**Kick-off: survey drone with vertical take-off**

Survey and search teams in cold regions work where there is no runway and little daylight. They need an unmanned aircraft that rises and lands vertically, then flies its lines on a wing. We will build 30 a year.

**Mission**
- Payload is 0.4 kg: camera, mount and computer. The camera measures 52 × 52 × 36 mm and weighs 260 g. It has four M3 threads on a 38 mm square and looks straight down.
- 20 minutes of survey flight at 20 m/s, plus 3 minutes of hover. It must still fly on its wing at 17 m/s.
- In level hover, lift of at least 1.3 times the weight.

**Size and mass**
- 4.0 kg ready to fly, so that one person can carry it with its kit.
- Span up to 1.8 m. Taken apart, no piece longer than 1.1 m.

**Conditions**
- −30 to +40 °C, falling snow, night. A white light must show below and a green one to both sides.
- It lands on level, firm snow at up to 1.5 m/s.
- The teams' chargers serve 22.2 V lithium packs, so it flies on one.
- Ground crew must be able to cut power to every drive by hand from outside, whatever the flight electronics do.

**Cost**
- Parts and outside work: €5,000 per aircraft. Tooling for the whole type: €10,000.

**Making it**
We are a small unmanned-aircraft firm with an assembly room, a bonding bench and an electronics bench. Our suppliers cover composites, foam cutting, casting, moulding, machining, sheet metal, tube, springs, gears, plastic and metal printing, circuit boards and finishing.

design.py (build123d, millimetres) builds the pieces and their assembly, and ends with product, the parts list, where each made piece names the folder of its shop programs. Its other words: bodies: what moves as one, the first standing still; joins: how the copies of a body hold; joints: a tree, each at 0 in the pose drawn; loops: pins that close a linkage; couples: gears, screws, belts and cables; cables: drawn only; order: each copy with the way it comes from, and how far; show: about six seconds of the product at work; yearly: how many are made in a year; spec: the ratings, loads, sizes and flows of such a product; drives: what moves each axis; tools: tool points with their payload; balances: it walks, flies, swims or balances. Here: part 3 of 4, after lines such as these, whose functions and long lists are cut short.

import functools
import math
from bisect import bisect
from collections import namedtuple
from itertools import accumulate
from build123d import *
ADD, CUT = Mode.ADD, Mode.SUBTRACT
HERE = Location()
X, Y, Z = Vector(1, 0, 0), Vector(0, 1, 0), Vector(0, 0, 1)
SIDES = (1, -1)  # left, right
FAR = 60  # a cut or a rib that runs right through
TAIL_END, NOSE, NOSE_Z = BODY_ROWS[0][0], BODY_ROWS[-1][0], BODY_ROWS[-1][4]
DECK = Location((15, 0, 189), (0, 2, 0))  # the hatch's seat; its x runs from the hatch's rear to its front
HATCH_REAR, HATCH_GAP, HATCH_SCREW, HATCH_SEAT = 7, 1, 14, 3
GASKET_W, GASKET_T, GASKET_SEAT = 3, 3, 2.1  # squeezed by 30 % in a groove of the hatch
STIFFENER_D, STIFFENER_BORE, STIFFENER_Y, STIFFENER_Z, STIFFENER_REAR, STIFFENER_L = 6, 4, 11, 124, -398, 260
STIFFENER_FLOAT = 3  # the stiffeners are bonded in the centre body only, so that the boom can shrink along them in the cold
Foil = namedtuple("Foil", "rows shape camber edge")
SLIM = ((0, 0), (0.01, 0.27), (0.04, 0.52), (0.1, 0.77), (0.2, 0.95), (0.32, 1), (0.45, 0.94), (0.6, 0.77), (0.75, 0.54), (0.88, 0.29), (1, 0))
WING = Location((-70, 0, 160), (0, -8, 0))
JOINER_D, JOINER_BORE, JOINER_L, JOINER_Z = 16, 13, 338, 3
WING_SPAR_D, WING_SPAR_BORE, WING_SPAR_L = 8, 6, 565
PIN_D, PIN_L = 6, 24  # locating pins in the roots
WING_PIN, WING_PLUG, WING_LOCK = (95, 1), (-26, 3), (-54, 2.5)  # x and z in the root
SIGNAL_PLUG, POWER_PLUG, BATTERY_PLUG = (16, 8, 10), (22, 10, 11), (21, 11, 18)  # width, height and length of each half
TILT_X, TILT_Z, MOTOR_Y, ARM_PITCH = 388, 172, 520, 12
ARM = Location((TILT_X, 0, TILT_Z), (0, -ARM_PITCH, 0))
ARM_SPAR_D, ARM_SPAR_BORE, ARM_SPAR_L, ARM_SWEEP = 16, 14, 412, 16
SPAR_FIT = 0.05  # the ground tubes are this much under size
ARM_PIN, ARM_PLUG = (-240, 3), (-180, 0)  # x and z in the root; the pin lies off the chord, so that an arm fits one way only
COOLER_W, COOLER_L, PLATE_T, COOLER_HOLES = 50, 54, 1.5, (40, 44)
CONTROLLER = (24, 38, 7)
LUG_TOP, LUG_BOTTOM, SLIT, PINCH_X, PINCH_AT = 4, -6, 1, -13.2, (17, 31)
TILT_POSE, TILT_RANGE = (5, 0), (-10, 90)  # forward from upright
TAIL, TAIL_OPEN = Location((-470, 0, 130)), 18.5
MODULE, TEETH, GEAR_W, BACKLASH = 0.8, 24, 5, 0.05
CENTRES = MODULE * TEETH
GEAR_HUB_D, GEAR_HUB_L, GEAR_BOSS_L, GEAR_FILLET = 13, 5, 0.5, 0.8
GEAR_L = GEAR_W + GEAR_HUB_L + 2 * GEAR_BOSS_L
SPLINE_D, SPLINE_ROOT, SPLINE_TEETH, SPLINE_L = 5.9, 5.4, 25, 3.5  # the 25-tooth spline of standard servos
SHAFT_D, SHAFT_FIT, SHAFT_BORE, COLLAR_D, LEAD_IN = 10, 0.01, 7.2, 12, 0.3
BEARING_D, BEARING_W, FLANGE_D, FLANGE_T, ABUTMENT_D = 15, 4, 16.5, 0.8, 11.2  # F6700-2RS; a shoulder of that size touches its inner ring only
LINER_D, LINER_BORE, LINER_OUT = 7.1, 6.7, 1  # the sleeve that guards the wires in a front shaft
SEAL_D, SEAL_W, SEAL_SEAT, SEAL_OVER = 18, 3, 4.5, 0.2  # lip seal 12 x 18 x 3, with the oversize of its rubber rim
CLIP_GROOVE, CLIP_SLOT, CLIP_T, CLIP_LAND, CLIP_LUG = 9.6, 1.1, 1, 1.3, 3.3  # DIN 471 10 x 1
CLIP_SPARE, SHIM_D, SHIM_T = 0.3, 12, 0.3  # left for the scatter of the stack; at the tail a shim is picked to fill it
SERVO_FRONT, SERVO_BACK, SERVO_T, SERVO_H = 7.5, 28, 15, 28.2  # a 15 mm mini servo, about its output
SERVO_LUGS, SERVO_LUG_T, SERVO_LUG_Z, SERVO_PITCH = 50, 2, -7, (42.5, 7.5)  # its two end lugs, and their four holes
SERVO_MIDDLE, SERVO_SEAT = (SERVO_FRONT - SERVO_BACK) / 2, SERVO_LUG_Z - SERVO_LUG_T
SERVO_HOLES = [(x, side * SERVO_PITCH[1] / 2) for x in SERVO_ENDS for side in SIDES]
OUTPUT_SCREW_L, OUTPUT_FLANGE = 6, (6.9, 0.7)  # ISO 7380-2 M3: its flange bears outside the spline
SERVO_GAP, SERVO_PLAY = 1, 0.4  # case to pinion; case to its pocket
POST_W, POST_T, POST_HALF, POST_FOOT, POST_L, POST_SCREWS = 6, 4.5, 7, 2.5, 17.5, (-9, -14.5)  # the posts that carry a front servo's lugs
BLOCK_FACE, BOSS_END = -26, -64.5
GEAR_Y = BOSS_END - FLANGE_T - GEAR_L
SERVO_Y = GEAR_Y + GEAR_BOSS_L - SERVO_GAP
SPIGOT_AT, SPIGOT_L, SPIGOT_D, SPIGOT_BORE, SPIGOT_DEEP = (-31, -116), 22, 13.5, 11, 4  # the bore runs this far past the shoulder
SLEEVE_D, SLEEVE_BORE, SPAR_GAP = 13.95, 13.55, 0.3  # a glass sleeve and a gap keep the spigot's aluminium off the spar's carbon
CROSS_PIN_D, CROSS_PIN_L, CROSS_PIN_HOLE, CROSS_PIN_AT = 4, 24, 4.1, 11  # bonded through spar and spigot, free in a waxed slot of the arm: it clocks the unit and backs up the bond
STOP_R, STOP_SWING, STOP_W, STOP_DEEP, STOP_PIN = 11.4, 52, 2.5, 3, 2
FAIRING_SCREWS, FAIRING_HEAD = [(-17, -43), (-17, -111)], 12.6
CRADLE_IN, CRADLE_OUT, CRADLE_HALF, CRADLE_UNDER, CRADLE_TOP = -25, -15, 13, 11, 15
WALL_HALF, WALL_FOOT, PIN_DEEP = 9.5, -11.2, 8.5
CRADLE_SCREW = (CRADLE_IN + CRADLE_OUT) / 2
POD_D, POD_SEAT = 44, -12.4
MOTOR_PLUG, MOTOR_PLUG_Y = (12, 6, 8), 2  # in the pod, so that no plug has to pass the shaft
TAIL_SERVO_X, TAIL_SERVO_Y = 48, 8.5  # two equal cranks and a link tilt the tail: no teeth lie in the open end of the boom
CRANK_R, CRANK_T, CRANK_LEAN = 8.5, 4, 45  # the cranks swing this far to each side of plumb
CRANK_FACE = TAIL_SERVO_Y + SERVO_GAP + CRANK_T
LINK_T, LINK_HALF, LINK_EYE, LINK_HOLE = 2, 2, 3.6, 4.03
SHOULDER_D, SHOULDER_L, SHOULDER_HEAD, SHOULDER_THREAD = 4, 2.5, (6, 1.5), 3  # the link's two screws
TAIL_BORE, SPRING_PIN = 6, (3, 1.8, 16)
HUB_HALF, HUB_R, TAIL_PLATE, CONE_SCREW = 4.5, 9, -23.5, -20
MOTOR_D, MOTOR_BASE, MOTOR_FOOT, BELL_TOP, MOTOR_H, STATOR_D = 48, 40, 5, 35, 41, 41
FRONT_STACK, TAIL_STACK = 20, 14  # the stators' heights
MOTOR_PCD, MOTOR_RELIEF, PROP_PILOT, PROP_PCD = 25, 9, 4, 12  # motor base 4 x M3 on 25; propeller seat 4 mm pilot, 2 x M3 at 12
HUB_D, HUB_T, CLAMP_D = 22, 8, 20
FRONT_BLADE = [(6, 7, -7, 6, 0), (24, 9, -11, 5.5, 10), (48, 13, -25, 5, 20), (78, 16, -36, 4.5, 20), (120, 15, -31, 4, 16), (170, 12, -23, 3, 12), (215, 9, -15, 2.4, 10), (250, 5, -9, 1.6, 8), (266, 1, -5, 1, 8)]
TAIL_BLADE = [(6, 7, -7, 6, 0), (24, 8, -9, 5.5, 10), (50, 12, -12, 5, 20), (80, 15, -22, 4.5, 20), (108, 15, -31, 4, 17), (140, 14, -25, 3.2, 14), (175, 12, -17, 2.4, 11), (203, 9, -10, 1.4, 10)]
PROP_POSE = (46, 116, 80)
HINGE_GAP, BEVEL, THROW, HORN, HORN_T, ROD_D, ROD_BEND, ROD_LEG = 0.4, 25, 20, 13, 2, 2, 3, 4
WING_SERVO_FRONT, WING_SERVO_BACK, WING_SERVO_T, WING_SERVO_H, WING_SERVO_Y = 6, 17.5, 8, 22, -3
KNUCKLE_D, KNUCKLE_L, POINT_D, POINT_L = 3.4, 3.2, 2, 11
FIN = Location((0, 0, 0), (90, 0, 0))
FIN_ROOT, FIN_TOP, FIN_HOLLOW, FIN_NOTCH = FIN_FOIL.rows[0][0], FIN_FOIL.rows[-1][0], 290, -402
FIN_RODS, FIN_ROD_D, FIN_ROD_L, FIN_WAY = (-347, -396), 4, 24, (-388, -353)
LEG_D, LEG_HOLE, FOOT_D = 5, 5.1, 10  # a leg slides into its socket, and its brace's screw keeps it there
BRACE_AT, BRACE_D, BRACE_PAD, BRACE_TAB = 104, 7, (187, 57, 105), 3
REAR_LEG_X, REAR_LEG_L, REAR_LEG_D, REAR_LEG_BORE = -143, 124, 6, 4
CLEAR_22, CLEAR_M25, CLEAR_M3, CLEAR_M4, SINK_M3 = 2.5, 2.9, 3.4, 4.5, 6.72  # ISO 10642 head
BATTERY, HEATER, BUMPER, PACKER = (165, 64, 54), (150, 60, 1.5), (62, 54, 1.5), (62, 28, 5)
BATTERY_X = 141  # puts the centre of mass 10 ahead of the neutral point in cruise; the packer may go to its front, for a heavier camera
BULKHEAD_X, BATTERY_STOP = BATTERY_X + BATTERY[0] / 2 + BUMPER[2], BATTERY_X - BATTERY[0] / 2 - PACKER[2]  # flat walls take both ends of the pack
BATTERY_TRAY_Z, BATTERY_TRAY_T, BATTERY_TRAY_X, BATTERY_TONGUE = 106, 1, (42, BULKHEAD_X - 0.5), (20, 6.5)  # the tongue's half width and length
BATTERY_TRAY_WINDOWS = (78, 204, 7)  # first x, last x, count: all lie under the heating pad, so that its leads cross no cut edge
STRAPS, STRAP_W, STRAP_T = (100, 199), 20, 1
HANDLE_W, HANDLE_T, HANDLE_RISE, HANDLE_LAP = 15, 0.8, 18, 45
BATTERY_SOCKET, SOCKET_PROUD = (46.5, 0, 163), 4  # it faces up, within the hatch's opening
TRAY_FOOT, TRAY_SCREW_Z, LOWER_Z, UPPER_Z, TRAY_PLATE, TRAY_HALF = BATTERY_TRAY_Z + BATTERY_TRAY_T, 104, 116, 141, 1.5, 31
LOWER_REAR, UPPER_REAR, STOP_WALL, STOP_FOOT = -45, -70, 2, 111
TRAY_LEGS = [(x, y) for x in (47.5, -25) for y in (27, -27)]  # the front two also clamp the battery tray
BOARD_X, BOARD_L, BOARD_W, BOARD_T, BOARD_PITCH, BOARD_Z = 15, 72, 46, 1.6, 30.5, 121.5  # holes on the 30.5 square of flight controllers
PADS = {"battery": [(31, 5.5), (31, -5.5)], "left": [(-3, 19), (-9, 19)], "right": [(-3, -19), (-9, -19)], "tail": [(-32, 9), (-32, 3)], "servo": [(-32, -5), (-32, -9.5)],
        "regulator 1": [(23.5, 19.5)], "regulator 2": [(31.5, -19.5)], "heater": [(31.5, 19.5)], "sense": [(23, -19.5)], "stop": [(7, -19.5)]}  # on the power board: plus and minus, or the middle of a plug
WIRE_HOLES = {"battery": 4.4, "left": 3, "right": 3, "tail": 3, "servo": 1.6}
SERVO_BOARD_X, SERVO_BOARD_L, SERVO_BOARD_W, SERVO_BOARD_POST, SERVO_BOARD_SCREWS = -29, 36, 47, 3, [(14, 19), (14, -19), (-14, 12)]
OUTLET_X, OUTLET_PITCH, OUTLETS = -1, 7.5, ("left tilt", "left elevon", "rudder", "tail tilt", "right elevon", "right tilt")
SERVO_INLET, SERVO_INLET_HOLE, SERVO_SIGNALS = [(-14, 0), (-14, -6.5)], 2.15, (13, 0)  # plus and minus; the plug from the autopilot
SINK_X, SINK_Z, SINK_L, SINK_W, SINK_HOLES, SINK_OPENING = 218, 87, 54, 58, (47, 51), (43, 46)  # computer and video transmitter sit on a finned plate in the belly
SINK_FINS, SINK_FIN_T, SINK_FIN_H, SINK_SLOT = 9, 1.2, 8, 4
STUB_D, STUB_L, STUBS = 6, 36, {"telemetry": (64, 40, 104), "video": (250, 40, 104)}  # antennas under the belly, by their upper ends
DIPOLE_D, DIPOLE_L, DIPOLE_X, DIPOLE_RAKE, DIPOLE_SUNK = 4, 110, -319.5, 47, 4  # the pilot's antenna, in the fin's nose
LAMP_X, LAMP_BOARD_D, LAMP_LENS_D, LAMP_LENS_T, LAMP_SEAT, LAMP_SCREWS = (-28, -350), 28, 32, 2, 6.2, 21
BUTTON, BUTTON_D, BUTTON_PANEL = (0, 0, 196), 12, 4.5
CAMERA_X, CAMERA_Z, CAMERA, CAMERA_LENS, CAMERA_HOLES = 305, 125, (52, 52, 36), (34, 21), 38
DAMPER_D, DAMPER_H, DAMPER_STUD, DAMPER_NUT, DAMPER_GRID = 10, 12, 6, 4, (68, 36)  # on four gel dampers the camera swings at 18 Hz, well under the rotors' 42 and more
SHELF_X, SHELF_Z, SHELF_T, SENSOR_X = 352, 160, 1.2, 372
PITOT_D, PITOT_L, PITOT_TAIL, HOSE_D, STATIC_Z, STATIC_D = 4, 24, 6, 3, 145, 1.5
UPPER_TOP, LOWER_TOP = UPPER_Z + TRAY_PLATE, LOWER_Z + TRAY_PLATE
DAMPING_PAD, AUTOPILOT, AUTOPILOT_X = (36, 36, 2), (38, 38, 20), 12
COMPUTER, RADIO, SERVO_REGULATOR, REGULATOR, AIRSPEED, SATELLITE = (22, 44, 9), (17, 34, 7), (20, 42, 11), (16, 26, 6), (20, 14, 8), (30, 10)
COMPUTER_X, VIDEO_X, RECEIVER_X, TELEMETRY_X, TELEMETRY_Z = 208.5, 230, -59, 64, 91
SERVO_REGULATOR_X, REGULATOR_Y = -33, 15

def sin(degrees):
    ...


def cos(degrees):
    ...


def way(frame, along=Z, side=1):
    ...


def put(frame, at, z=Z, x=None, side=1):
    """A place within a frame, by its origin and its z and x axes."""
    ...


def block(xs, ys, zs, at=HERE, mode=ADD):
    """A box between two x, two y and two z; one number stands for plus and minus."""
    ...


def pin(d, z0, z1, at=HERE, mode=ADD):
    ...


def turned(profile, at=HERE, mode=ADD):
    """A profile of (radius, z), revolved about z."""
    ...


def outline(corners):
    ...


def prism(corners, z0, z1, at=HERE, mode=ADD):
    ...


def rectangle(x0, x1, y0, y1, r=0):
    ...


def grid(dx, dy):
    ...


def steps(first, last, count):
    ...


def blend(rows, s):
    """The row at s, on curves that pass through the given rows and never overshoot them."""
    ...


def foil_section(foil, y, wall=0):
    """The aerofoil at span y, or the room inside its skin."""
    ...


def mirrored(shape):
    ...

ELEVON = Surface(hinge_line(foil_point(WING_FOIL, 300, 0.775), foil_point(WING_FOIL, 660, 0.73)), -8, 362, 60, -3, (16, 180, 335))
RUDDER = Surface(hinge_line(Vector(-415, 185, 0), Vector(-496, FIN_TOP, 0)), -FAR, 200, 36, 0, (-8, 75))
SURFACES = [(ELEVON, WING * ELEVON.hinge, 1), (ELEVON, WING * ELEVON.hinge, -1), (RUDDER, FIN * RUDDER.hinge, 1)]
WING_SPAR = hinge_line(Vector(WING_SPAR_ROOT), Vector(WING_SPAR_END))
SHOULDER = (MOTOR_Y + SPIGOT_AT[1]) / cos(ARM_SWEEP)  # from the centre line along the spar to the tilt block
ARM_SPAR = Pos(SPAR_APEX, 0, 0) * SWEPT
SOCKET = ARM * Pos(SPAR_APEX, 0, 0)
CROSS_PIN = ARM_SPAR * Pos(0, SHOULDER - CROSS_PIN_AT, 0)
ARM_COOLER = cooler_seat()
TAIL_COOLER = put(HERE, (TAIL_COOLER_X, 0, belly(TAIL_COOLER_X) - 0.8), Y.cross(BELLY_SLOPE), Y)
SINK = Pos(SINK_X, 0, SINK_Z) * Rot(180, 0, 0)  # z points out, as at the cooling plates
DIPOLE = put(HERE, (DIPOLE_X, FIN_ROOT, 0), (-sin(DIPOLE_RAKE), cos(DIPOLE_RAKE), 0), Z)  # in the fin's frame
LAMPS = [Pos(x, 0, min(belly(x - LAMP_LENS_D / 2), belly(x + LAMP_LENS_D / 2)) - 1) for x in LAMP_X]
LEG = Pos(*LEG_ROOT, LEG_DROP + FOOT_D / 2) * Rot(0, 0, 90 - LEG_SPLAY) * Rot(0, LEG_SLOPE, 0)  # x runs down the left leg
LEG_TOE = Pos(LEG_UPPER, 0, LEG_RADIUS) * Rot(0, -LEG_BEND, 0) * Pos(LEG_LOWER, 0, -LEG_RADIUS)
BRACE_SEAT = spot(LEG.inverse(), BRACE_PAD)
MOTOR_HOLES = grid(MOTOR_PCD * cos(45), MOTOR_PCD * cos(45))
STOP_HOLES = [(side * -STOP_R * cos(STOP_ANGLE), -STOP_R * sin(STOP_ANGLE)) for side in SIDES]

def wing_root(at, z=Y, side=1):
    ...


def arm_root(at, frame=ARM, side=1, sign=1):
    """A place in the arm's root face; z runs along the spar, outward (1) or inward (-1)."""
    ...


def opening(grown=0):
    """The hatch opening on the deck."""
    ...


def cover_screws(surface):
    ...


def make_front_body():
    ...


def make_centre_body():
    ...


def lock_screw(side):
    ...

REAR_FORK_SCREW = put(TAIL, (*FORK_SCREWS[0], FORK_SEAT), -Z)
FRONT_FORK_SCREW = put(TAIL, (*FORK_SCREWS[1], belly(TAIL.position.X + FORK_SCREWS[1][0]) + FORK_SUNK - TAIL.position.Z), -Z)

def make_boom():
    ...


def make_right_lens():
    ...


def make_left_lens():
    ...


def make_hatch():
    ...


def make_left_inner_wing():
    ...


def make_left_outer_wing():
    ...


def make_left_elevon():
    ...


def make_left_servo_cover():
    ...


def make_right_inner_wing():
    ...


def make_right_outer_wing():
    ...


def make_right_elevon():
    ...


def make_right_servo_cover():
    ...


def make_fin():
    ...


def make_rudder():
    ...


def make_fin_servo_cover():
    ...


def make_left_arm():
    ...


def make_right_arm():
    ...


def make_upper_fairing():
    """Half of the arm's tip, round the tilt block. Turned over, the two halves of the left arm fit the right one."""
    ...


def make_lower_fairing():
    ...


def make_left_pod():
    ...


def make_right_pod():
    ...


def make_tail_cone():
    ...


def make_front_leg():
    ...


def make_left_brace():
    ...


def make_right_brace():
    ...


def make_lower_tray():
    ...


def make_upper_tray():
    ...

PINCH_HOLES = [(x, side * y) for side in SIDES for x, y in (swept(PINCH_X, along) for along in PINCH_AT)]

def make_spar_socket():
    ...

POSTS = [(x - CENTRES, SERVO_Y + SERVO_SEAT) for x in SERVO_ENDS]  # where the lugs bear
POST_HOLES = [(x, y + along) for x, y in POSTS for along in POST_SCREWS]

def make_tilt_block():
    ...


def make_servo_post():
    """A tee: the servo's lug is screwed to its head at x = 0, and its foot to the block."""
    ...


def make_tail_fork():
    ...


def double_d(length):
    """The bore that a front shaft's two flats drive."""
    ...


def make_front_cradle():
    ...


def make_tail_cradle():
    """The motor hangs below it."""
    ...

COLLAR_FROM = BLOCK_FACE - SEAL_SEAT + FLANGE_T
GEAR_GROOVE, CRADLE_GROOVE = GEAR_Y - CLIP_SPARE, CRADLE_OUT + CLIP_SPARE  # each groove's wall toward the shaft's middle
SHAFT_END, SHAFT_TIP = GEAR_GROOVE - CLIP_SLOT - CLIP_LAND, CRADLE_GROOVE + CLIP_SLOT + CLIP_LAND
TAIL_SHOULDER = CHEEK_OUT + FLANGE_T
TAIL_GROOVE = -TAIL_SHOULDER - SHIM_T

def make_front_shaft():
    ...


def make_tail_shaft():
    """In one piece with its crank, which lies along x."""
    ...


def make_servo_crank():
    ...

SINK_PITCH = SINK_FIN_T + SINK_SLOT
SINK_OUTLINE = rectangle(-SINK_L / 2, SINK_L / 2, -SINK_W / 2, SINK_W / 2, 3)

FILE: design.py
def make_heat_sink():
    with BuildPart() as sink:
        prism(SINK_OUTLINE, 0, PLATE_T)
        with GridLocations(0, SINK_PITCH, 1, SINK_FINS):
            Box(SINK_L, SINK_FIN_T, PLATE_T + SINK_FIN_H, align=(Align.CENTER, Align.CENTER, Align.MIN))
        for x, y in grid(*SINK_HOLES):
            pin(CLEAR_22, 0, PLATE_T, Pos(x, y), CUT)
    return sink.part


def gear_face():
    """Involute teeth of 20 degrees, one of them on +x."""
    pitch = CENTRES / 2
    base, root, tip = pitch * cos(20), pitch - 1.25 * MODULE, pitch + MODULE
    involute = lambda r: math.sqrt((r / base) ** 2 - 1) - math.acos(base / r)
    half = lambda r: math.degrees((math.pi * MODULE / 2 - BACKLASH) / (2 * pitch) + involute(pitch) - involute(max(r, base)))
    at = lambda r, angle: Vector(r * cos(angle), r * sin(angle))
    edges = []
    for a in (360 / TEETH * k for k in range(TEETH)):
        rise, fall = ([at(r, a + sign * half(r)) for r in (root, base, pitch, tip)] for sign in (-1, 1))
        edges += [Edge.make_line(*rise[:2]), Edge.make_three_point_arc(*rise[1:]), Edge.make_three_point_arc(rise[3], at(tip, a), fall[3]), Edge.make_three_point_arc(*fall[:0:-1]),
                  Edge.make_line(fall[1], fall[0]), Edge.make_three_point_arc(fall[0], at(root, a + 180 / TEETH), at(root, a + 360 / TEETH - half(root)))]
    return Face(Wire(edges))


def spline(play=0):
    return [((d + play) / 2 * cos(a), (d + play) / 2 * sin(a)) for k in range(SPLINE_TEETH) for d, a in ((SPLINE_D, 360 / SPLINE_TEETH * k), (SPLINE_ROOT, 360 / SPLINE_TEETH * (k + 0.5)))]


def make_gear():
    with BuildPart() as gear:
        extrude(gear_face().moved(Pos(0, 0, GEAR_BOSS_L)), amount=GEAR_W, dir=Z)
        pin(GEAR_HUB_D, GEAR_BOSS_L, GEAR_L - GEAR_BOSS_L)
        fillet(gear.edges().filter_by(GeomType.CIRCLE).filter_by(lambda edge: edge.is_closed).sort_by(Axis.Z)[0], GEAR_FILLET)
        pin(ABUTMENT_D, 0, GEAR_L)
        add(double_d(GEAR_L), mode=CUT)
    return gear.part


def make_pinion():
    with BuildPart() as pinion:
        extrude(gear_face(), amount=GEAR_W, dir=Z)
        prism(spline(), 0, GEAR_W, mode=CUT)
    return pinion.part


def pushrod(surface):
    length, run = math.hypot(surface.reach, surface.sunk), HORN_T / 2 + ROD_BEND
    with BuildPart() as rod:
        with BuildLine() as path:
            FilletPolyline((0, 0, -ROD_LEG), (0, 0, run), (length, 0, run), (length, 0, -ROD_LEG), radius=ROD_BEND)
        with BuildSketch(Plane.XY.offset(-ROD_LEG)):
            Circle(ROD_D / 2)
        sweep(path=path.wire())
    return rod.part


def make_elevon_pushrod():
    return pushrod(ELEVON)


def make_rudder_pushrod():
    return pushrod(RUDDER)


# ================================================================ Flat pieces, by outline, holes (x, y, d) and slots. Apart from the cooling plates

Flat = namedtuple("Flat", "outline holes slots")
COOLING_PLATE = Flat(rectangle(-COOLER_W / 2, COOLER_W / 2, -COOLER_L / 2, COOLER_L / 2, 4), [(x, y, CLEAR_22) for x, y in grid(*COOLER_HOLES)], [])
CLAMP_PLATE = Flat(rectangle(-CLAMP_D / 2, CLAMP_D / 2, -CLAMP_D / 2, CLAMP_D / 2, CLAMP_D / 2), [(side * PROP_PCD / 2, 0, CLEAR_M3) for side in SIDES], [])
CAMERA_PLATE = Flat(rectangle(-DAMPER_GRID[0] / 2 - 5, DAMPER_GRID[0] / 2 + 5, -24, 24, 5),
                    [(0, 0, CAMERA_LENS[0] + 2), *((x, y, CLEAR_M3) for x, y in grid(*DAMPER_GRID) + grid(CAMERA_HOLES, CAMERA_HOLES))], [])
BATTERY_TRAY_SIDE = [(BATTERY_TRAY_X[0], BATTERY[1] / 2, 4), (BATTERY_TRAY_X[1], BATTERY[1] / 2, 3), (BATTERY_TRAY_X[1], BATTERY_TONGUE[0], 0.5), (BATTERY_TRAY_X[1] + BATTERY_TONGUE[1], BATTERY_TONGUE[0] - 2, 2)]
BATTERY_TRAY = Flat([(x, -y, r) for x, y, r in BATTERY_TRAY_SIDE] + BATTERY_TRAY_SIDE[::-1], [(x, y, CLEAR_M3) for x, y in TRAY_LEGS[:2]],
                    [rectangle(x - 8, x + 8, -22, 22, 5) for x in steps(*BATTERY_TRAY_WINDOWS)])
LINK_END = [(5.5, LINK_HALF, 4), (2, LINK_EYE, 3), (-LINK_EYE, LINK_EYE, LINK_EYE), (-LINK_EYE, -LINK_EYE, LINK_EYE), (2, -LINK_EYE, 3), (5.5, -LINK_HALF, 4)]
TAIL_LINK = Flat(LINK_END + [(TAIL_SERVO_X - x, -y, r) for x, y, r in LINK_END], [(x, 0, LINK_HOLE) for x in (0, TAIL_SERVO_X)], [])
GASKET = Flat(opening(GASKET_W + 0.3), [], [opening(0.3)])

LAMP_LENS = Flat(rectangle(-LAMP_LENS_D / 2, LAMP_LENS_D / 2, -LAMP_LENS_D / 2, LAMP_LENS_D / 2, LAMP_LENS_D / 2), [], [])
POWER_BOARD = Flat(rectangle(-BOARD_L / 2, BOARD_L / 2, -BOARD_W / 2, BOARD_W / 2, 3), [(x, y, 3.2) for x, y in grid(BOARD_PITCH, BOARD_PITCH)], [])
SERVO_BOARD = Flat(rectangle(-SERVO_BOARD_L / 2, SERVO_BOARD_L / 2, -SERVO_BOARD_W / 2, SERVO_BOARD_W / 2, 3), [(x, y, 2.4) for x, y in SERVO_BOARD_SCREWS], [])
OUTLET_PLACES = {name: (OUTLET_X, OUTLET_PITCH * (2.5 - k)) for k, name in enumerate(OUTLETS)}
LAMP_BOARD = Flat(rectangle(-LAMP_BOARD_D / 2, LAMP_BOARD_D / 2, -LAMP_BOARD_D / 2, LAMP_BOARD_D / 2, LAMP_BOARD_D / 2), [(side * LAMP_SCREWS / 2, 0, 2.4) for side in SIDES], [])


def flat_piece(flat, thickness):
    with BuildPart() as piece:
        with BuildSketch():
            add(outline(flat.outline))
            for x, y, d in flat.holes:
                with Locations((x, y)):
                    Circle(d / 2, mode=CUT)
            for slot in flat.slots:
                add(outline(slot), mode=CUT)
        extrude(amount=thickness)
    return piece.part


def make_cooling_plate():
    return flat_piece(COOLING_PLATE, PLATE_T)


def make_clamp_plate():
    return flat_piece(CLAMP_PLATE, PLATE_T)


def make_camera_plate():
    return flat_piece(CAMERA_PLATE, PLATE_T)


def make_battery_tray():
    return flat_piece(BATTERY_TRAY, BATTERY_TRAY_T)


def make_tail_link():
    return flat_piece(TAIL_LINK, LINK_T)


def make_gasket():
    return flat_piece(GASKET, GASKET_T)


def make_lamp_lens():
    return flat_piece(LAMP_LENS, LAMP_LENS_T)


def make_power_board():
    return flat_piece(POWER_BOARD._replace(holes=POWER_BOARD.holes + [(x, y, d) for name, d in WIRE_HOLES.items() for x, y in PADS[name]]), BOARD_T)


def make_servo_board():
    return flat_piece(SERVO_BOARD._replace(holes=SERVO_BOARD.holes + [(x, y, SERVO_INLET_HOLE) for x, y in SERVO_INLET]), BOARD_T)


def make_lamp_board():
    return flat_piece(LAMP_BOARD, BOARD_T)


# ================================================================ Bought units and standard parts

def make_motor_base():
    with BuildPart() as base:
        with BuildSketch():
            Circle(MOTOR_BASE / 2)
            with PolarLocations(MOTOR_BASE / 2, 4):
                Circle(6.5, mode=CUT)  # the leads leave between its four arms
        extrude(amount=MOTOR_FOOT)
        pin(16, 0, BELL_TOP - 3)  # bearing tube
        pin(8.2, 0, BELL_TOP, mode=CUT)
        for x, y in MOTOR_HOLES:
            pin(3, 0, MOTOR_FOOT, Pos(x, y), CUT)
    return base.part


def make_motor_windings(stack):
    mid = (MOTOR_FOOT + BELL_TOP) / 2 - 1
    with BuildPart() as stator:
        pin(STATOR_D, mid - stack / 2, mid + stack / 2)
        pin(STATOR_D - 2, MOTOR_FOOT + 1, BELL_TOP - 4)
        pin(16, 0, BELL_TOP, mode=CUT)
        with PolarLocations(STATOR_D * 0.42, 12):
            Box(12, 1.6, 2 * BELL_TOP, mode=CUT)  # between the coils
    return stator.part


def make_motor_bell():
    r, gap = MOTOR_D / 2, STATOR_D / 2 + 0.3
    with BuildPart() as bell:
        turned([(0, 1), (4, 1), (4, BELL_TOP - 2), (gap, BELL_TOP - 2), (gap, MOTOR_FOOT + 0.5), (r, MOTOR_FOOT + 0.5), (r, BELL_TOP - 2), (r - 2, BELL_TOP), (11, BELL_TOP + 1), (9.5, BELL_TOP + 2),
                (9.5, MOTOR_H), (PROP_PILOT / 2, MOTOR_H), (PROP_PILOT / 2, MOTOR_H + 5.6), (PROP_PILOT / 2 - 0.4, MOTOR_H + 6), (0, MOTOR_H + 6)])
        with BuildSketch(Plane.XY.offset(BELL_TOP - 3)):
            with PolarLocations(15.8, 6, 30):
                RectangleRounded(7, 10, 2)  # air windows between six spokes
        extrude(amount=5, mode=CUT)
        for side in SIDES:
            pin(3, MOTOR_H - 6.5, MOTOR_H, Pos(side * PROP_PCD / 2, 0), CUT)
    return bell.part


@functools.cache
def propeller(tail):
    """Two blades along x; it turns anticlockwise about z and drives the air to -z."""
    rows = TAIL_BLADE if tail else FRONT_BLADE
    sections = []
    for r in steps(rows[0][0], rows[-1][0], 14):
        _, lead, trail, thick, angle = blend(rows, r)
        section = foil_section(Foil(((0, lead, trail, thick, 0), (1, lead, trail, thick, 0)), SLIM, 0, 0.5), 0)
        sections.append(section.moved(Pos(r, 0, HUB_T / 2) * Rot(0, 0, 90) * Rot(0, -angle, 0)))
    with BuildPart() as prop:
        pin(HUB_D, 0, HUB_T)
        with PolarLocations(0, 2):
            add(Solid.make_loft(sections))
        with BuildPart(mode=CUT):
            pin(PROP_PILOT + 0.05, 0, HUB_T)
            for side in SIDES:
                pin(3.1, 0, HUB_T, Pos(side * PROP_PCD / 2, 0))
    return prop.part


def make_right_propeller():
    return propeller(False)


def make_left_propeller():
    return mirrored(propeller(False))


def make_tail_propeller():
    return mirrored(propeller(True))


def make_tilt_servo_case():
    with BuildPart() as case:
        prism(rectangle(-SERVO_BACK, SERVO_FRONT, -SERVO_H, 0, 2.5), -SERVO_T / 2, SERVO_T / 2, Rot(90, 0, 0))
        prism(rectangle(SERVO_MIDDLE - SERVO_LUGS / 2, SERVO_MIDDLE + SERVO_LUGS / 2, 0.5 - SERVO_T / 2, SERVO_T / 2 - 0.5, 1.5), SERVO_SEAT, SERVO_LUG_Z)
        pin(7.7, -2.1, 0, mode=CUT)
        for x, y in SERVO_HOLES:
            pin(2.4, SERVO_SEAT, SERVO_LUG_Z, Pos(x, y), CUT)
    return case.part


def make_tilt_servo_output():
    with BuildPart() as output:
        pin(7.5, -2, SERVO_GAP)
        prism(spline(-0.03), SERVO_GAP, SERVO_GAP + SPLINE_L)
        pin(3, -1.5, FAR, mode=CUT)
    return output.part


def make_wing_servo_case():
    with BuildPart() as case:
        prism(rectangle(-WING_SERVO_BACK, WING_SERVO_FRONT, -WING_SERVO_T / 2, WING_SERVO_T / 2, 0.8), -WING_SERVO_H, 0)
        pin(4.1, -2.1, 0, mode=CUT)
    return case.part


def make_wing_servo_arm():
    low = -WING_SERVO_Y - HORN_T / 2
    with BuildPart() as arm:
        pin(4, -2, low)
        prism([(-3, -3.3, 2.8), (HORN + 2.6, -2.4, 2.2), (HORN + 2.6, 2.4, 2.2), (-3, 3.3, 2.8)], low, low + HORN_T)
        pin(ROD_D + 0.05, 0, FAR, Pos(HORN, 0), CUT)
    return arm.part


def make_hinge_fork():
    with BuildPart() as leaf:
        pin(KNUCKLE_D, -KNUCKLE_L / 2, KNUCKLE_L / 2)
        pin(POINT_D, 0, POINT_L, put(HERE, (0, 0, 0), X))
        pin(KNUCKLE_D + 0.2, -0.6, 0.6, mode=CUT)
        pin(1.2, -1, 1)
    return leaf.part


def make_hinge_eye():
    with BuildPart() as leaf:
        pin(KNUCKLE_D, -0.55, 0.55)
        block((0, 2.2), 0.7, 0.55)
        pin(POINT_D, 1.9, POINT_L, put(HERE, (0, 0, 0), X))
        pin(1.3, -1, 1, mode=CUT)
    return leaf.part


def make_ring(d, bore, length):
    """A tube, a washer or, without a bore, a rod or disc, on z = 0."""
    with BuildPart() as ring:
        with BuildSketch():
            Circle(d / 2)
            if bore:
                Circle(bore / 2, mode=CUT)
        extrude(amount=length)
    return ring.part


def make_pinned_tube(d, bore, length):
    """An arm's spar or the sleeve in it, with the cross pin's hole near its end."""
    with BuildPart() as tube:
        add(make_ring(d, bore, length))
        pin(CROSS_PIN_HOLE, -d, d, put(HERE, (0, 0, length + SPAR_GAP - CROSS_PIN_AT), Y), CUT)
    return tube.part


def make_dowel(d, length):
    with BuildPart() as dowel:
        pin(d, 0, length)
        chamfer(dowel.edges().filter_by(GeomType.CIRCLE), d / 10)
    return dowel.part


def make_insert(d, length):
    with BuildPart() as insert:
        pin(d + 1, -length, 0)
        pin(d, -length, 0, mode=CUT)
    return insert.part


def make_outer_ring():
    with BuildPart() as ring:
        turned([(6.1, 0), (BEARING_D / 2 - 0.2, 0), (BEARING_D / 2, 0.2), (BEARING_D / 2, BEARING_W - FLANGE_T), (FLANGE_D / 2, BEARING_W - FLANGE_T), (FLANGE_D / 2, BEARING_W), (6.1, BEARING_W)])
    return ring.part


def make_seal():
    with BuildPart() as seal:
        turned([((SEAL_D + SEAL_OVER) / 2, 0), ((SEAL_D + SEAL_OVER) / 2, SEAL_W), (6.7, SEAL_W), (COLLAR_D / 2, 1), (COLLAR_D / 2, 0.6), (6.9, 0.6), (7.2, SEAL_W - 0.8), (8.2, SEAL_W - 0.8), (8.2, 0)])
    return seal.part


def make_circlip():
    """Its lugs lie toward +x."""
    r = CLIP_GROOVE / 2
    with BuildPart() as clip:
        with BuildSketch():
            with Locations((-0.35, 0)):
                Circle(r + 1.45)
            Rectangle(r + CLIP_LUG, 8.4, align=(Align.MIN, Align.CENTER))
            Circle(r + CLIP_LUG, mode=Mode.INTERSECT)
            Circle(r, mode=CUT)
            Rectangle(FAR, 2.4, align=(Align.MIN, Align.CENTER), mode=CUT)
            with Locations((6, 2.7), (6, -2.7)):
                Circle(0.75, mode=CUT)
        extrude(amount=CLIP_T)
    return clip.part


def make_foot(rod):
    with BuildPart() as foot:
        Sphere(FOOT_D / 2)
        pin(rod + 0.05, 0, FOOT_D, mode=CUT)
    return foot.part


def make_module(size):
    """A cased or wrapped unit, on z = 0."""
    with BuildPart() as unit:
        with BuildSketch():
            RectangleRounded(size[0], size[1], 2)
        extrude(amount=size[2])
    return unit.part


def key_outline(size, inset):
    """The keyed nose of a plug: one pair of corners is cut off."""
    x, y = size[0] / 2 - inset, size[1] / 2 - inset
    return [(-x, -y), (x - 1.5, -y), (x, 1.5 - y), (x, y - 1.5), (x - 1.5, y), (-x, y)]


def make_plug(size):
    with BuildPart() as plug:
        block(size[0] / 2, size[1] / 2, (0, size[2]))
        prism(key_outline(size, 1.3), -6, 0)
    return plug.part


def make_socket(size):
    with BuildPart() as socket:
        block(size[0] / 2, size[1] / 2, (-size[2], 0))
        prism(key_outline(size, 1.25), -6.3, 0, mode=CUT)
    return socket.part


def make_strap():
    half, high = BATTERY[1] / 2, BATTERY_TRAY_T + HEATER[2] + BATTERY[2]
    with BuildPart() as strap:
        prism(rectangle(-half - STRAP_T, half + STRAP_T, -STRAP_T, high + STRAP_T, STRAP_T), -STRAP_W / 2, STRAP_W / 2, put(HERE, (0, 0, 0), X, Y))
        block(FAR, half, (0, high), mode=CUT)
    return strap.part


def make_battery_handle():
    """On the battery's top."""
    half = BATTERY[1] / 2
    arch = lambda t: [(-half - t, -HANDLE_LAP), (half + t, -HANDLE_LAP), (half + t, 2 + t / 2, 2 + t), (half / 2, HANDLE_RISE + t, 15 + t), (-half / 2, HANDLE_RISE + t, 15 + t), (-half - t, 2 + t / 2, 2 + t)]
    with BuildPart() as handle:
        prism(arch(HANDLE_T), -HANDLE_W / 2, HANDLE_W / 2, put(HERE, (0, 0, 0), X, Y))
        prism(arch(0), -HANDLE_W, HANDLE_W, put(HERE, (0, 0, 0), X, Y), CUT)
    return handle.part


def make_stub_antenna():
    with BuildPart() as stub:
        pin(STUB_D, -STUB_L, 0)
        fillet(stub.edges().sort_by(Axis.Z)[0], 2.5)
    return stub.part


def make_camera():
    with BuildPart() as camera:
        prism(rectangle(-CAMERA[0] / 2, CAMERA[0] / 2, -CAMERA[1] / 2, CAMERA[1] / 2, 4), 0, CAMERA[2])
        r, deep = CAMERA_LENS[0] / 2, CAMERA_LENS[1]
        turned([(0, 0), (r, 0), (r, -deep), (r - 3, -deep), (r - 6, 2 - deep), (0, 2 - deep)])
        for x, y in grid(CAMERA_HOLES, CAMERA_HOLES):
            pin(3, 0, 6, Pos(x, y), CUT)
    return camera.part


def make_damper():
    with BuildPart() as damper:
        pin(DAMPER_D, 0, DAMPER_H)
        pin(3, -DAMPER_STUD, 0)
        pin(3, DAMPER_H - DAMPER_NUT, DAMPER_H, mode=CUT)
    return damper.part


def make_pitot_tube():
    with BuildPart() as tube:
        pin(PITOT_D, -PITOT_L, 0)
        pin(2, -PITOT_L - PITOT_TAIL, 0)  # the hose is pushed over this
        pin(1.2, -FAR, 0, mode=CUT)
    return tube.part


def make_button():
    with BuildPart() as button:
        turned([(0, -16), (5, -16), (5, -12), (BUTTON_D / 2, -12), (BUTTON_D / 2, 0), (7, 0), (7, 0.8), (6, 1.5), (4.5, 1.5), (4.5, 2), (0, 2.4)])
    return button.part


def make_button_nut():
    with BuildPart() as nut:
        with BuildSketch():
            RegularPolygon(7, 6, major_radius=False)
            Circle(BUTTON_D / 2, mode=CUT)
        extrude(amount=3)
    return nut.part


def screw(d, length, head, drive, pointed=False):
    """head: its profile from the shank upward; drive: across flats and depth of its socket."""
    tip = [(0, -length), (0.1 * d, -length), (d / 2, 0.8 * d - length)] if pointed else [(0, -length), (0.38 * d, -length), (d / 2, 0.12 * d - length)]
    with BuildPart() as part:
        turned([*tip, *head, (0, head[-1][1])])
        with BuildSketch(Plane.XY.offset(head[-1][1])):
            if pointed:
                Rectangle(drive[0], 0.25 * d)
                Rectangle(0.25 * d, drive[0])
            else:
                RegularPolygon(drive[0] / 2, 6, major_radius=False)
        extrude(amount=-drive[1], mode=CUT)
    return part.part


def make_cap_screw(d, length):
    r = {2: 1.9, 2.5: 2.25, 3: 2.75}[d]
    return screw(d, length, [(d / 2, 0), (r, 0), (r, 0.9 * d), (r - 0.08 * d, d)], ({2: 1.5, 2.5: 2, 3: 2.5}[d], 0.55 * d))


def make_button_screw(d, length):
    return screw(d, length, [(d / 2, 0), (0.95 * d, 0), (0.95 * d, 0.08 * d), (0.86 * d, 0.22 * d), (0.39 * d, 0.55 * d)], ({2.5: 1.5, 3: 2, 4: 2.5}[d], 0.35 * d))


def make_flanged_screw():
    r, flange = OUTPUT_FLANGE[0] / 2, OUTPUT_FLANGE[1]
    return screw(3, OUTPUT_SCREW_L, [(1.5, 0), (r, 0), (r, flange), (2.6, flange), (1.2, 1.65)], (2, 1.05))


def make_sunk_screw(length):
    return screw(3, length, [(1.5, 1.5 - SINK_M3 / 2), (SINK_M3 / 2, 0)], (2, 1.3))


def make_shoulder_screw():
    r, top = SHOULDER_HEAD[0] / 2, SHOULDER_L + SHOULDER_HEAD[1]
    return screw(3, SHOULDER_THREAD, [(1.5, 0), (SHOULDER_D / 2, 0), (SHOULDER_D / 2, SHOULDER_L), (r, SHOULDER_L), (r, top)], (2, 1.5))


def make_tapping_screw(d, length):
    return screw(d, length, [(d / 2, 0), (0.95 * d, 0), (0.95 * d, 0.48 * d), (0.63 * d, 0.83 * d)], (d, 0.45 * d), True)


# ================================================================ Places. Lists run left, right, tail

ORIGIN = (0, 0, 0)
FLIP = Rot(180, 0, 0)


def up(places, z):
    return [at * Pos(0, 0, z) for at in places]


def pattern(places, holes, z, turn=HERE):
    return [at * Pos(x, y, z) * turn for at in places for x, y in holes]


def both(frame, at=ORIGIN, z=Z, x=None):
    return [put(frame, at, z, x, side) for side in SIDES]


def on_surfaces(at, z=Y, x=X):
    """at and x: a point and a direction about the hinge line, or functions of the surface that give them."""
    value = lambda v, surface: v(surface) if callable(v) else v
    return [put(frame, value(at, surface), z, value(x, surface), side) for surface, frame, side in SURFACES]


ARM_TIPS = [ARM, ARM * FLIP]
UNITS = [at * Pos(0, MOTOR_Y, 0) for at in ARM_TIPS]
NACELLES = [Pos(TILT_X, side * MOTOR_Y, TILT_Z) * Rot(0, tilt, 0) for side, tilt in zip(SIDES, TILT_POSE)]
CRADLES = [put(at, ORIGIN, Z, X * side) for side, at in zip(SIDES, NACELLES)]
CRANK_WAY = Vector(sin(CRANK_LEAN), 0, -cos(CRANK_LEAN))
SHAFTS = [*(put(at, ORIGIN, Y, Z) for at in CRADLES), put(TAIL, ORIGIN, Y, CRANK_WAY)]
BORES = [put(at, ORIGIN, Y) for at in UNITS]
OUTER_SEAT, INNER_SEAT = COLLAR_FROM - BEARING_W, BOSS_END - FLANGE_T + BEARING_W
BEARINGS = [*(at * seat for at in BORES for seat in (Pos(0, 0, OUTER_SEAT), Pos(0, 0, INNER_SEAT) * FLIP)), *both(TAIL, (0, TAIL_SHOULDER - BEARING_W, 0), Y)]
GEARS = up(SHAFTS[:2], GEAR_Y)
CIRCLIPS = [*(at for shaft in SHAFTS[:2] for at in (shaft * Pos(0, 0, GEAR_GROOVE - CLIP_T), shaft * Pos(0, 0, CRADLE_GROOVE))), put(TAIL, (0, TAIL_GROOVE - CLIP_T, 0), Y, Z)]
TILT_SERVOS = [*(put(at, (-CENTRES, SERVO_Y, 0), Y) for at in UNITS), put(TAIL, (TAIL_SERVO_X, TAIL_SERVO_Y, 0), Y)]
PHASES = [180 / TEETH - 2 * ARM_PITCH - tilt for tilt in TILT_POSE] + [90 - CRANK_LEAN]  # a gap of each pinion faces a tooth of its gear
OUTPUTS = [put(Pos(at.position) * Rot(0, phase, 0), ORIGIN, way(at)) for at, phase in zip(TILT_SERVOS, PHASES)]
OUTPUT_SCREWS = [*up(OUTPUTS[:2], SERVO_GAP + GEAR_W), *up(OUTPUTS[2:], SERVO_GAP + CRANK_T)]
SERVO_POSTS = pattern(UNITS, POSTS, 0, put(HERE, ORIGIN, -X, Y))
LINK_PINS = [put(TAIL, Vector(x, CRANK_FACE, 0) + CRANK_WAY * CRANK_R, Y) for x in (0, TAIL_SERVO_X)]
MOTOR_PLUGS = [put(at, (0, MOTOR_PLUG_Y, 0), Y) for at in CRADLES]
STOP_PINS = [put(at, (x, CRADLE_IN + PIN_DEEP, z), -Y) for at, (x, z) in zip(CRADLES, STOP_HOLES)]
MOTORS = up(NACELLES + [TAIL * FLIP], CRADLE_TOP)
ROTORS = [at * Rot(0, 0, angle * way(at).Z / abs(way(at).Z)) for at, angle in zip(MOTORS, PROP_POSE)]
PROPELLERS = [*up(ROTORS[:2], MOTOR_H), ROTORS[2] * Pos(0, 0, MOTOR_H + HUB_T) * FLIP]
COOLERS = both(ARM * ARM_COOLER, x=X) + [TAIL_COOLER]

WING_SERVOS = on_surfaces(lambda s: (s.reach, WING_SERVO_Y, s.sunk))
SERVO_ARMS = on_surfaces(lambda s: (s.reach, WING_SERVO_Y, s.sunk), x=-Z)
HORNS = on_surfaces((0, 0, -HORN), x=lambda s: (s.reach, 0, s.sunk))
CRANKS = on_surfaces(lambda s: (s.reach, 0, s.sunk - HORN))
KEEPER_D, KEEPER_T = 5, 0.6
KEEPERS = up([at for pair in zip(HORNS, CRANKS) for at in pair], -HORN_T / 2 - 0.1 - KEEPER_T)
HINGE_POINTS = [put(frame, (0, y, 0), Y, X, side) for surface, frame, side in SURFACES for y in surface.points]
COVER_SCREW_PLACES = [put(frame, at, -Z, X, side) for surface, frame, side in SURFACES for at in cover_screws(surface)]

ARM_SPARS = both(ARM * ARM_SPAR, (0, SHOULDER - SPAR_GAP - ARM_SPAR_L, 0), Y)
SLEEVE_L = SPIGOT_L - SPAR_GAP
ROOT_PINS = up([*(wing_root(WING_PIN, Y, side) for side in SIDES), *(arm_root(ARM_PIN, ARM, side) for side in SIDES)], -PIN_L / 2)
WING_PLUGS = [wing_root(WING_PLUG, Y, side) for side in SIDES]
ARM_PLUGS = [arm_root(ARM_PLUG, ARM, side) for side in SIDES]
MAIN_PLUG = put(HERE, BATTERY_SOCKET, Z, Y)
LOCKS = [lock_screw(side) for side in SIDES]
LEGS = both(LEG, x=X)
REAR_LEG = Pos(REAR_LEG_X, 0, FOOT_D / 2)
HATCH_FIXING = DECK * Pos(HATCH_SCREW, 0, 0)
LAMP_BOARDS = [at * Pos(0, 0, LAMP_SEAT) * FLIP for at in LAMPS]
CAMERA_AT = Pos(CAMERA_X, 0, CAMERA_Z)
BOARD_AT = Pos(BOARD_X, 0, BOARD_Z)
HEATER_AT = Pos(BATTERY_X, 0, BATTERY_TRAY_Z + BATTERY_TRAY_T)
BATTERY_AT = HEATER_AT * Pos(0, 0, HEATER[2])
PAD_AT = Pos(AUTOPILOT_X, 0, UPPER_TOP)
AUTOPILOT_AT = PAD_AT * Pos(0, 0, DAMPING_PAD[2])
COMPUTER_AT, VIDEO_AT = Pos(COMPUTER_X, 0, SINK_Z), Pos(VIDEO_X, 0, SINK_Z)
RECEIVER_AT, TELEMETRY_AT = Pos(RECEIVER_X, 0, UPPER_TOP), Pos(TELEMETRY_X, 0, TELEMETRY_Z)
DIPOLE_AT = FIN * DIPOLE * Pos(0, 0, DIPOLE_SUNK)
SERVO_BOARD_AT = Pos(SERVO_BOARD_X, 0, UPPER_TOP + SERVO_BOARD_POST)
REGULATORS = [Pos(BOARD_X, side * REGULATOR_Y, LOWER_Z - REGULATOR[2]) for side in SIDES]
SERVO_REGULATOR_AT = Pos(SERVO_REGULATOR_X, 0, LOWER_TOP)
SATELLITE_AT, AIRSPEED_AT = Pos(SENSOR_X, 0, SHELF_Z), Pos(SENSOR_X, 0, SHELF_Z - SHELF_T - AIRSPEED[2])

if __name__ == "__main__":
    upper_fairing, lower_fairing, tilt_block, front_cradle, front_shaft = make_upper_fairing(), make_lower_fairing(), make_tilt_block(), make_front_cradle(), make_front_shaft()
    gear, pinion, servo_post, elevon_rod, front_leg = make_gear(), make_pinion(), make_servo_post(), make_elevon_pushrod(), make_front_leg()
    cooling_plate, clamp_plate, lamp_lens, lamp_board = make_cooling_plate(), make_clamp_plate(), make_lamp_lens(), make_lamp_board()
    motor_base, windings, bell = make_motor_base(), make_motor_windings(FRONT_STACK), make_motor_bell()
    tilt_case, tilt_output, wing_case, wing_arm = make_tilt_servo_case(), make_tilt_servo_output(), make_wing_servo_case(), make_wing_servo_arm()
    outer_ring, inner_ring, seal, circlip = make_outer_ring(), make_ring(11.8, SHAFT_D, BEARING_W), make_seal(), make_circlip()
    hinge_fork, hinge_eye, keeper, foot, damper, strap = make_hinge_fork(), make_hinge_eye(), make_ring(KEEPER_D, ROD_D - 0.08, KEEPER_T), make_foot(LEG_D), make_damper(), make_strap()
    arm_spar, wing_spar = make_pinned_tube(ARM_SPAR_D - SPAR_FIT, ARM_SPAR_BORE, ARM_SPAR_L), make_ring(WING_SPAR_D, WING_SPAR_BORE, WING_SPAR_L)
    sleeve, cross_pin, stub_antenna = make_pinned_tube(SLEEVE_D, SLEEVE_BORE, SLEEVE_L), make_dowel(CROSS_PIN_D, CROSS_PIN_L), make_stub_antenna()
    stiffener, root_pin, fin_rod, stop_pin = make_ring(STIFFENER_D - SPAR_FIT, STIFFENER_BORE, STIFFENER_L), make_dowel(PIN_D, PIN_L), make_dowel(FIN_ROD_D, FIN_ROD_L), make_dowel(STOP_PIN, 12)
    wing_plug, wing_socket, arm_plug, arm_socket = make_plug(SIGNAL_PLUG), make_socket(SIGNAL_PLUG), make_plug(POWER_PLUG), make_socket(POWER_PLUG)
    wire_bush, motor_plug, motor_socket = make_ring(LINER_D, LINER_BORE, SHAFT_TIP - SHAFT_END + 2 * LINER_OUT), make_plug(MOTOR_PLUG), make_socket(MOTOR_PLUG)
    controller, radio, regulator = make_module(CONTROLLER), make_module(RADIO), make_module(REGULATOR)
    insert_m3, insert_m4 = make_insert(3, 4), make_insert(4, 6)
    cap_m2x6, cap_m3x10, sunk_m3x8, sunk_m3x10 = make_cap_screw(2, 6), make_cap_screw(3, 10), make_sunk_screw(8), make_sunk_screw(10)
    button_m3x5, button_m3x6, button_m3x14, button_m4x8 = make_button_screw(3, 5), make_button_screw(3, 6), make_button_screw(3, 14), make_button_screw(4, 8)
    post_screw, link_screw, output_screw = make_cap_screw(2.5, 10), make_shoulder_screw(), make_flanged_screw()
    tapping_small, tapping_long = make_tapping_screw(2.2, 6.5), make_tapping_screw(2.9, 9.5)

    assembly = Compound(children=[
        HERE * make_centre_body(),  # Centre body-1
        HERE * make_front_body(),  # Front body-1
        HERE * make_boom(),  # Boom-1
        HERE * make_hatch(),  # Hatch-1
        DECK * make_gasket(),  # Gasket-1
        HATCH_FIXING * insert_m3,  # Hatch insert-1
        HATCH_FIXING * Pos(0, 0, HATCH_SEAT) * make_button_screw(3, 8),  # Hatch screw-1
        *[at * stiffener for at in both(HERE, (STIFFENER_REAR + STIFFENER_FLOAT, STIFFENER_Y, STIFFENER_Z), X)],  # Stiffener
        HERE * make_left_lens(),  # Left lens-1
        HERE * make_right_lens(),  # Right lens-1

        WING * make_left_inner_wing(),  # Left inner wing-1
        WING * make_right_inner_wing(),  # Right inner wing-1
        WING * make_left_outer_wing(),  # Left outer wing-1
        WING * make_right_outer_wing(),  # Right outer wing-1
        WING * make_left_elevon(),  # Left elevon-1
        WING * make_right_elevon(),  # Right elevon-1
        WING * make_left_servo_cover(),  # Left servo cover-1
        WING * make_right_servo_cover(),  # Right servo cover-1
        put(WING, (0, -JOINER_L / 2, JOINER_Z), Y) * make_ring(JOINER_D, JOINER_BORE, JOINER_L),  # Wing joiner-1
        *[at * wing_spar for at in both(WING * WING_SPAR, z=Y)],  # Wing spar
        *[at * root_pin for at in ROOT_PINS],  # Root pin
        *[at * insert_m4 for at in up(LOCKS, -2)],  # Lock insert
        *[at * button_m4x8 for at in LOCKS],  # Lock screw
        *[at * wing_plug for at in WING_PLUGS],  # Wing plug
        *[at * wing_socket for at in WING_PLUGS],  # Wing socket

        FIN * make_fin(),  # Fin-1
        FIN * make_rudder(),  # Rudder-1
        FIN * make_fin_servo_cover(),  # Fin servo cover-1
        *[Pos(x, 0, FIN_ROOT - FIN_ROD_L / 2) * fin_rod for x in FIN_RODS],  # Fin rod
        *[at * wing_case for at in WING_SERVOS],  # Wing servo case
        *[at * wing_arm for at in SERVO_ARMS],  # Wing servo arm
        *[at * elevon_rod for at in HORNS[:2]],  # Elevon pushrod
        HORNS[2] * make_rudder_pushrod(),  # Rudder pushrod-1
        *[at * keeper for at in KEEPERS],  # Keeper
        *[at * hinge_fork for at in HINGE_POINTS],  # Hinge fork
        *[at * Rot(0, 0, 180) * hinge_eye for at in HINGE_POINTS],  # Hinge eye
        *[at * tapping_small for at in COVER_SCREW_PLACES],  # Cover screw

        ARM * make_left_arm(),  # Left arm-1
        ARM * make_right_arm(),  # Right arm-1
        SOCKET * make_spar_socket(),  # Spar socket-1
        *[at * cap_m3x10 for at in pattern([SOCKET], PINCH_HOLES, LUG_TOP)],  # Pinch screw
        *[at * arm_spar for at in ARM_SPARS],  # Arm spar

        *[at * arm_plug for at in ARM_PLUGS],  # Arm plug
        *[at * arm_socket for at in ARM_PLUGS],  # Arm socket
        *[at * cooling_plate for at in COOLERS],  # Cooling plate
        *[at * controller for at in up(COOLERS, -CONTROLLER[2])],  # Motor controller
        *[at * tapping_small for at in pattern(COOLERS, grid(*COOLER_HOLES), PLATE_T)],  # Cooling plate screw
        *[at * upper_fairing for at in ARM_TIPS],  # Upper fairing
        *[at * lower_fairing for at in ARM_TIPS],  # Lower fairing
        *[at * sunk_m3x10 for at in pattern(UNITS, FAIRING_SCREWS, FAIRING_HEAD) + pattern(UNITS, FAIRING_SCREWS, -FAIRING_HEAD, FLIP)],  # Fairing screw

        *[at * tilt_block for at in UNITS],  # Tilt block
        *[at * sleeve for at in up(ARM_SPARS, ARM_SPAR_L - SLEEVE_L)],  # Spigot sleeve
        *[at * cross_pin for at in both(ARM * CROSS_PIN, (0, 0, -CROSS_PIN_L / 2))],  # Spigot pin
        TAIL * make_tail_fork(),  # Tail fork-1
        REAR_FORK_SCREW * make_button_screw(2.5, 5),  # Rear fork screw-1
        FRONT_FORK_SCREW * sunk_m3x10,  # Front fork screw-1
        *[at * outer_ring for at in BEARINGS],  # Bearing outer ring
        *[at * inner_ring for at in BEARINGS],  # Bearing inner ring
        *[at * seal for at in up(BORES, BLOCK_FACE - SEAL_W)],  # Shaft seal
        *[at * front_shaft for at in SHAFTS[:2]],  # Front shaft
        *[at * wire_bush for at in up(SHAFTS[:2], SHAFT_END - LINER_OUT)],  # Wire bush
        SHAFTS[2] * make_tail_shaft(),  # Tail shaft-1
        SHAFTS[2] * Pos(0, 0, TAIL_GROOVE) * make_ring(SHIM_D, SHAFT_D + 0.05, SHIM_T),  # Shim-1
        put(TAIL, (-SPRING_PIN[2] / 2, 0, 0), X) * make_ring(*SPRING_PIN),  # Spring pin-1
        *[at * gear for at in GEARS],  # Gear
        *[at * circlip for at in CIRCLIPS],  # Circlip
        *[at * tilt_case for at in TILT_SERVOS],  # Tilt servo case
        *[at * tilt_output for at in OUTPUTS],  # Tilt servo output
        *[at * cap_m2x6 for at in pattern(TILT_SERVOS, SERVO_HOLES, SERVO_LUG_Z)],  # Servo screw
        *[at * servo_post for at in SERVO_POSTS],  # Servo post
        *[at * post_screw for at in pattern(UNITS, POST_HOLES, POST_FOOT)],  # Post screw
        *[at * pinion for at in up(OUTPUTS[:2], SERVO_GAP)],  # Pinion
        OUTPUTS[2] * Pos(0, 0, SERVO_GAP) * make_servo_crank(),  # Servo crank-1
        *[at * output_screw for at in OUTPUT_SCREWS],  # Pinion screw
        LINK_PINS[0] * Pos(0, 0, (SHOULDER_L - LINK_T) / 2) * make_tail_link(),  # Tail link-1
        *[at * link_screw for at in LINK_PINS],  # Link screw
        *[at * front_cradle for at in CRADLES],  # Front cradle
        TAIL * make_tail_cradle(),  # Tail cradle-1
        *[at * motor_socket for at in MOTOR_PLUGS],  # Motor socket
        *[at * motor_plug for at in MOTOR_PLUGS],  # Motor plug
        *[at * stop_pin for at in STOP_PINS],  # Stop pin
        NACELLES[0] * make_left_pod(),  # Left pod-1
        NACELLES[1] * make_right_pod(),  # Right pod-1
        *[at * button_m3x6 for at in pattern(CRADLES, [(0, CRADLE_SCREW)], POD_SEAT, FLIP)],  # Pod screw
        TAIL * make_tail_cone(),  # Tail cone-1
        TAIL * Pos(CONE_SCREW, 0, 2 - CRADLE_UNDER) * button_m3x5,  # Cone screw-1

        *[at * motor_base for at in MOTORS[:2]],  # Front motor base
        *[at * windings for at in MOTORS[:2]],  # Front motor stator
        *[at * bell for at in ROTORS[:2]],  # Front motor bell
        MOTORS[2] * motor_base,  # Tail motor base-1
        MOTORS[2] * make_motor_windings(TAIL_STACK),  # Tail motor stator-1
        ROTORS[2] * bell,  # Tail motor bell-1
        *[at * sunk_m3x8 for at in pattern(MOTORS, MOTOR_HOLES, CRADLE_UNDER - CRADLE_TOP, FLIP)],  # Motor screw
        PROPELLERS[0] * make_left_propeller(),  # Left propeller-1
        PROPELLERS[1] * make_right_propeller(),  # Right propeller-1
        PROPELLERS[2] * make_tail_propeller(),  # Tail propeller-1
        *[at * clamp_plate for at in up(ROTORS, MOTOR_H + HUB_T)],  # Clamp plate
        *[at * button_m3x14 for at in pattern(ROTORS, [hole[:2] for hole in CLAMP_PLATE.holes], MOTOR_H + HUB_T + PLATE_T)],  # Propeller screw

        *[at * front_leg for at in LEGS],  # Front leg
        LEGS[0] * make_left_brace(),  # Left brace-1
        LEGS[1] * make_right_brace(),  # Right brace-1
        *[at * tapping_long for at in both(LEG, BRACE_SEAT + X * BRACE_TAB, X)],  # Brace screw
        REAR_LEG * make_ring(REAR_LEG_D, REAR_LEG_BORE, REAR_LEG_L),  # Rear leg-1
        *[at * foot for at in both(LEG * LEG_TOE, z=-X)],  # Foot
        REAR_LEG * make_foot(REAR_LEG_D),  # Rear foot-1

        HERE * make_lower_tray(),  # Lower tray-1
        HERE * make_upper_tray(),  # Upper tray-1
        *[at * tapping_long for at in pattern([HERE], TRAY_LEGS, TRAY_SCREW_Z, FLIP)],  # Tray foot screw
        *[at * tapping_small for at in pattern([HERE], TRAY_LEGS, UPPER_TOP)],  # Tray top screw
        BOARD_AT * make_power_board(),  # Power board-1
        *[at * tapping_long for at in pattern([BOARD_AT], grid(BOARD_PITCH, BOARD_PITCH), BOARD_T)],  # Board screw
        SERVO_REGULATOR_AT * make_module(SERVO_REGULATOR),  # Servo regulator-1
        SERVO_BOARD_AT * make_servo_board(),  # Servo board-1
        *[at * tapping_small for at in pattern([SERVO_BOARD_AT], SERVO_BOARD_SCREWS, BOARD_T)],  # Servo board screw
        *[at * regulator for at in REGULATORS],  # Regulator
        PAD_AT * make_module(DAMPING_PAD),  # Damping pad-1
        AUTOPILOT_AT * make_module(AUTOPILOT),  # Autopilot-1
        SINK * make_heat_sink(),  # Heat sink-1
        *[at * tapping_small for at in pattern([SINK], grid(*SINK_HOLES), PLATE_T)],  # Sink screw
        COMPUTER_AT * make_module(COMPUTER),  # Computer-1
        RECEIVER_AT * radio,  # Pilot receiver-1
        TELEMETRY_AT * radio,  # Telemetry radio-1
        VIDEO_AT * radio,  # Video transmitter-1
        DIPOLE_AT * make_dowel(DIPOLE_D, DIPOLE_L),  # Pilot antenna-1
        Pos(STUBS["telemetry"]) * stub_antenna,  # Telemetry antenna-1
        Pos(STUBS["video"]) * stub_antenna,  # Video antenna-1
        SATELLITE_AT * make_ring(SATELLITE[0], 0, SATELLITE[1]),  # Satellite receiver-1
        AIRSPEED_AT * make_module(AIRSPEED),  # Airspeed sensor-1
        put(HERE, (NOSE, 0, NOSE_Z), X) * make_pitot_tube(),  # Pitot tube-1
        Pos(BUTTON) * make_button(),  # Arming button-1
        Pos(BUTTON) * Pos(0, 0, -BUTTON_PANEL - 3) * make_button_nut(),  # Button nut-1
        LAMP_BOARDS[0] * lamp_board,  # White lamp board-1
        LAMP_BOARDS[1] * lamp_board,  # Green lamp board-1
        *[at * tapping_small for at in pattern(LAMP_BOARDS, [hole[:2] for hole in LAMP_BOARD.holes], BOARD_T)],  # Lamp screw
        *[at * lamp_lens for at in LAMPS],  # Lamp lens

        Pos(0, 0, BATTERY_TRAY_Z) * make_battery_tray(),  # Battery tray-1
        HEATER_AT * make_module(HEATER),  # Heating pad-1
        BATTERY_AT * make_module(BATTERY),  # Battery-1
        put(BATTERY_AT, (BATTERY[0] / 2, 0, BATTERY[2] / 2), X) * make_module(BUMPER),  # Battery bumper-1
        put(HERE, (BATTERY_STOP, 0, (STOP_FOOT + UPPER_Z) / 2), X) * make_module(PACKER),  # Battery packer-1
        BATTERY_AT * Pos(0, 0, BATTERY[2]) * make_battery_handle(),  # Battery handle-1
        *[Pos(x, 0, BATTERY_TRAY_Z) * strap for x in STRAPS],  # Battery strap
        MAIN_PLUG * make_plug(BATTERY_PLUG),  # Battery plug-1
        MAIN_PLUG * make_socket(BATTERY_PLUG),  # Battery socket-1
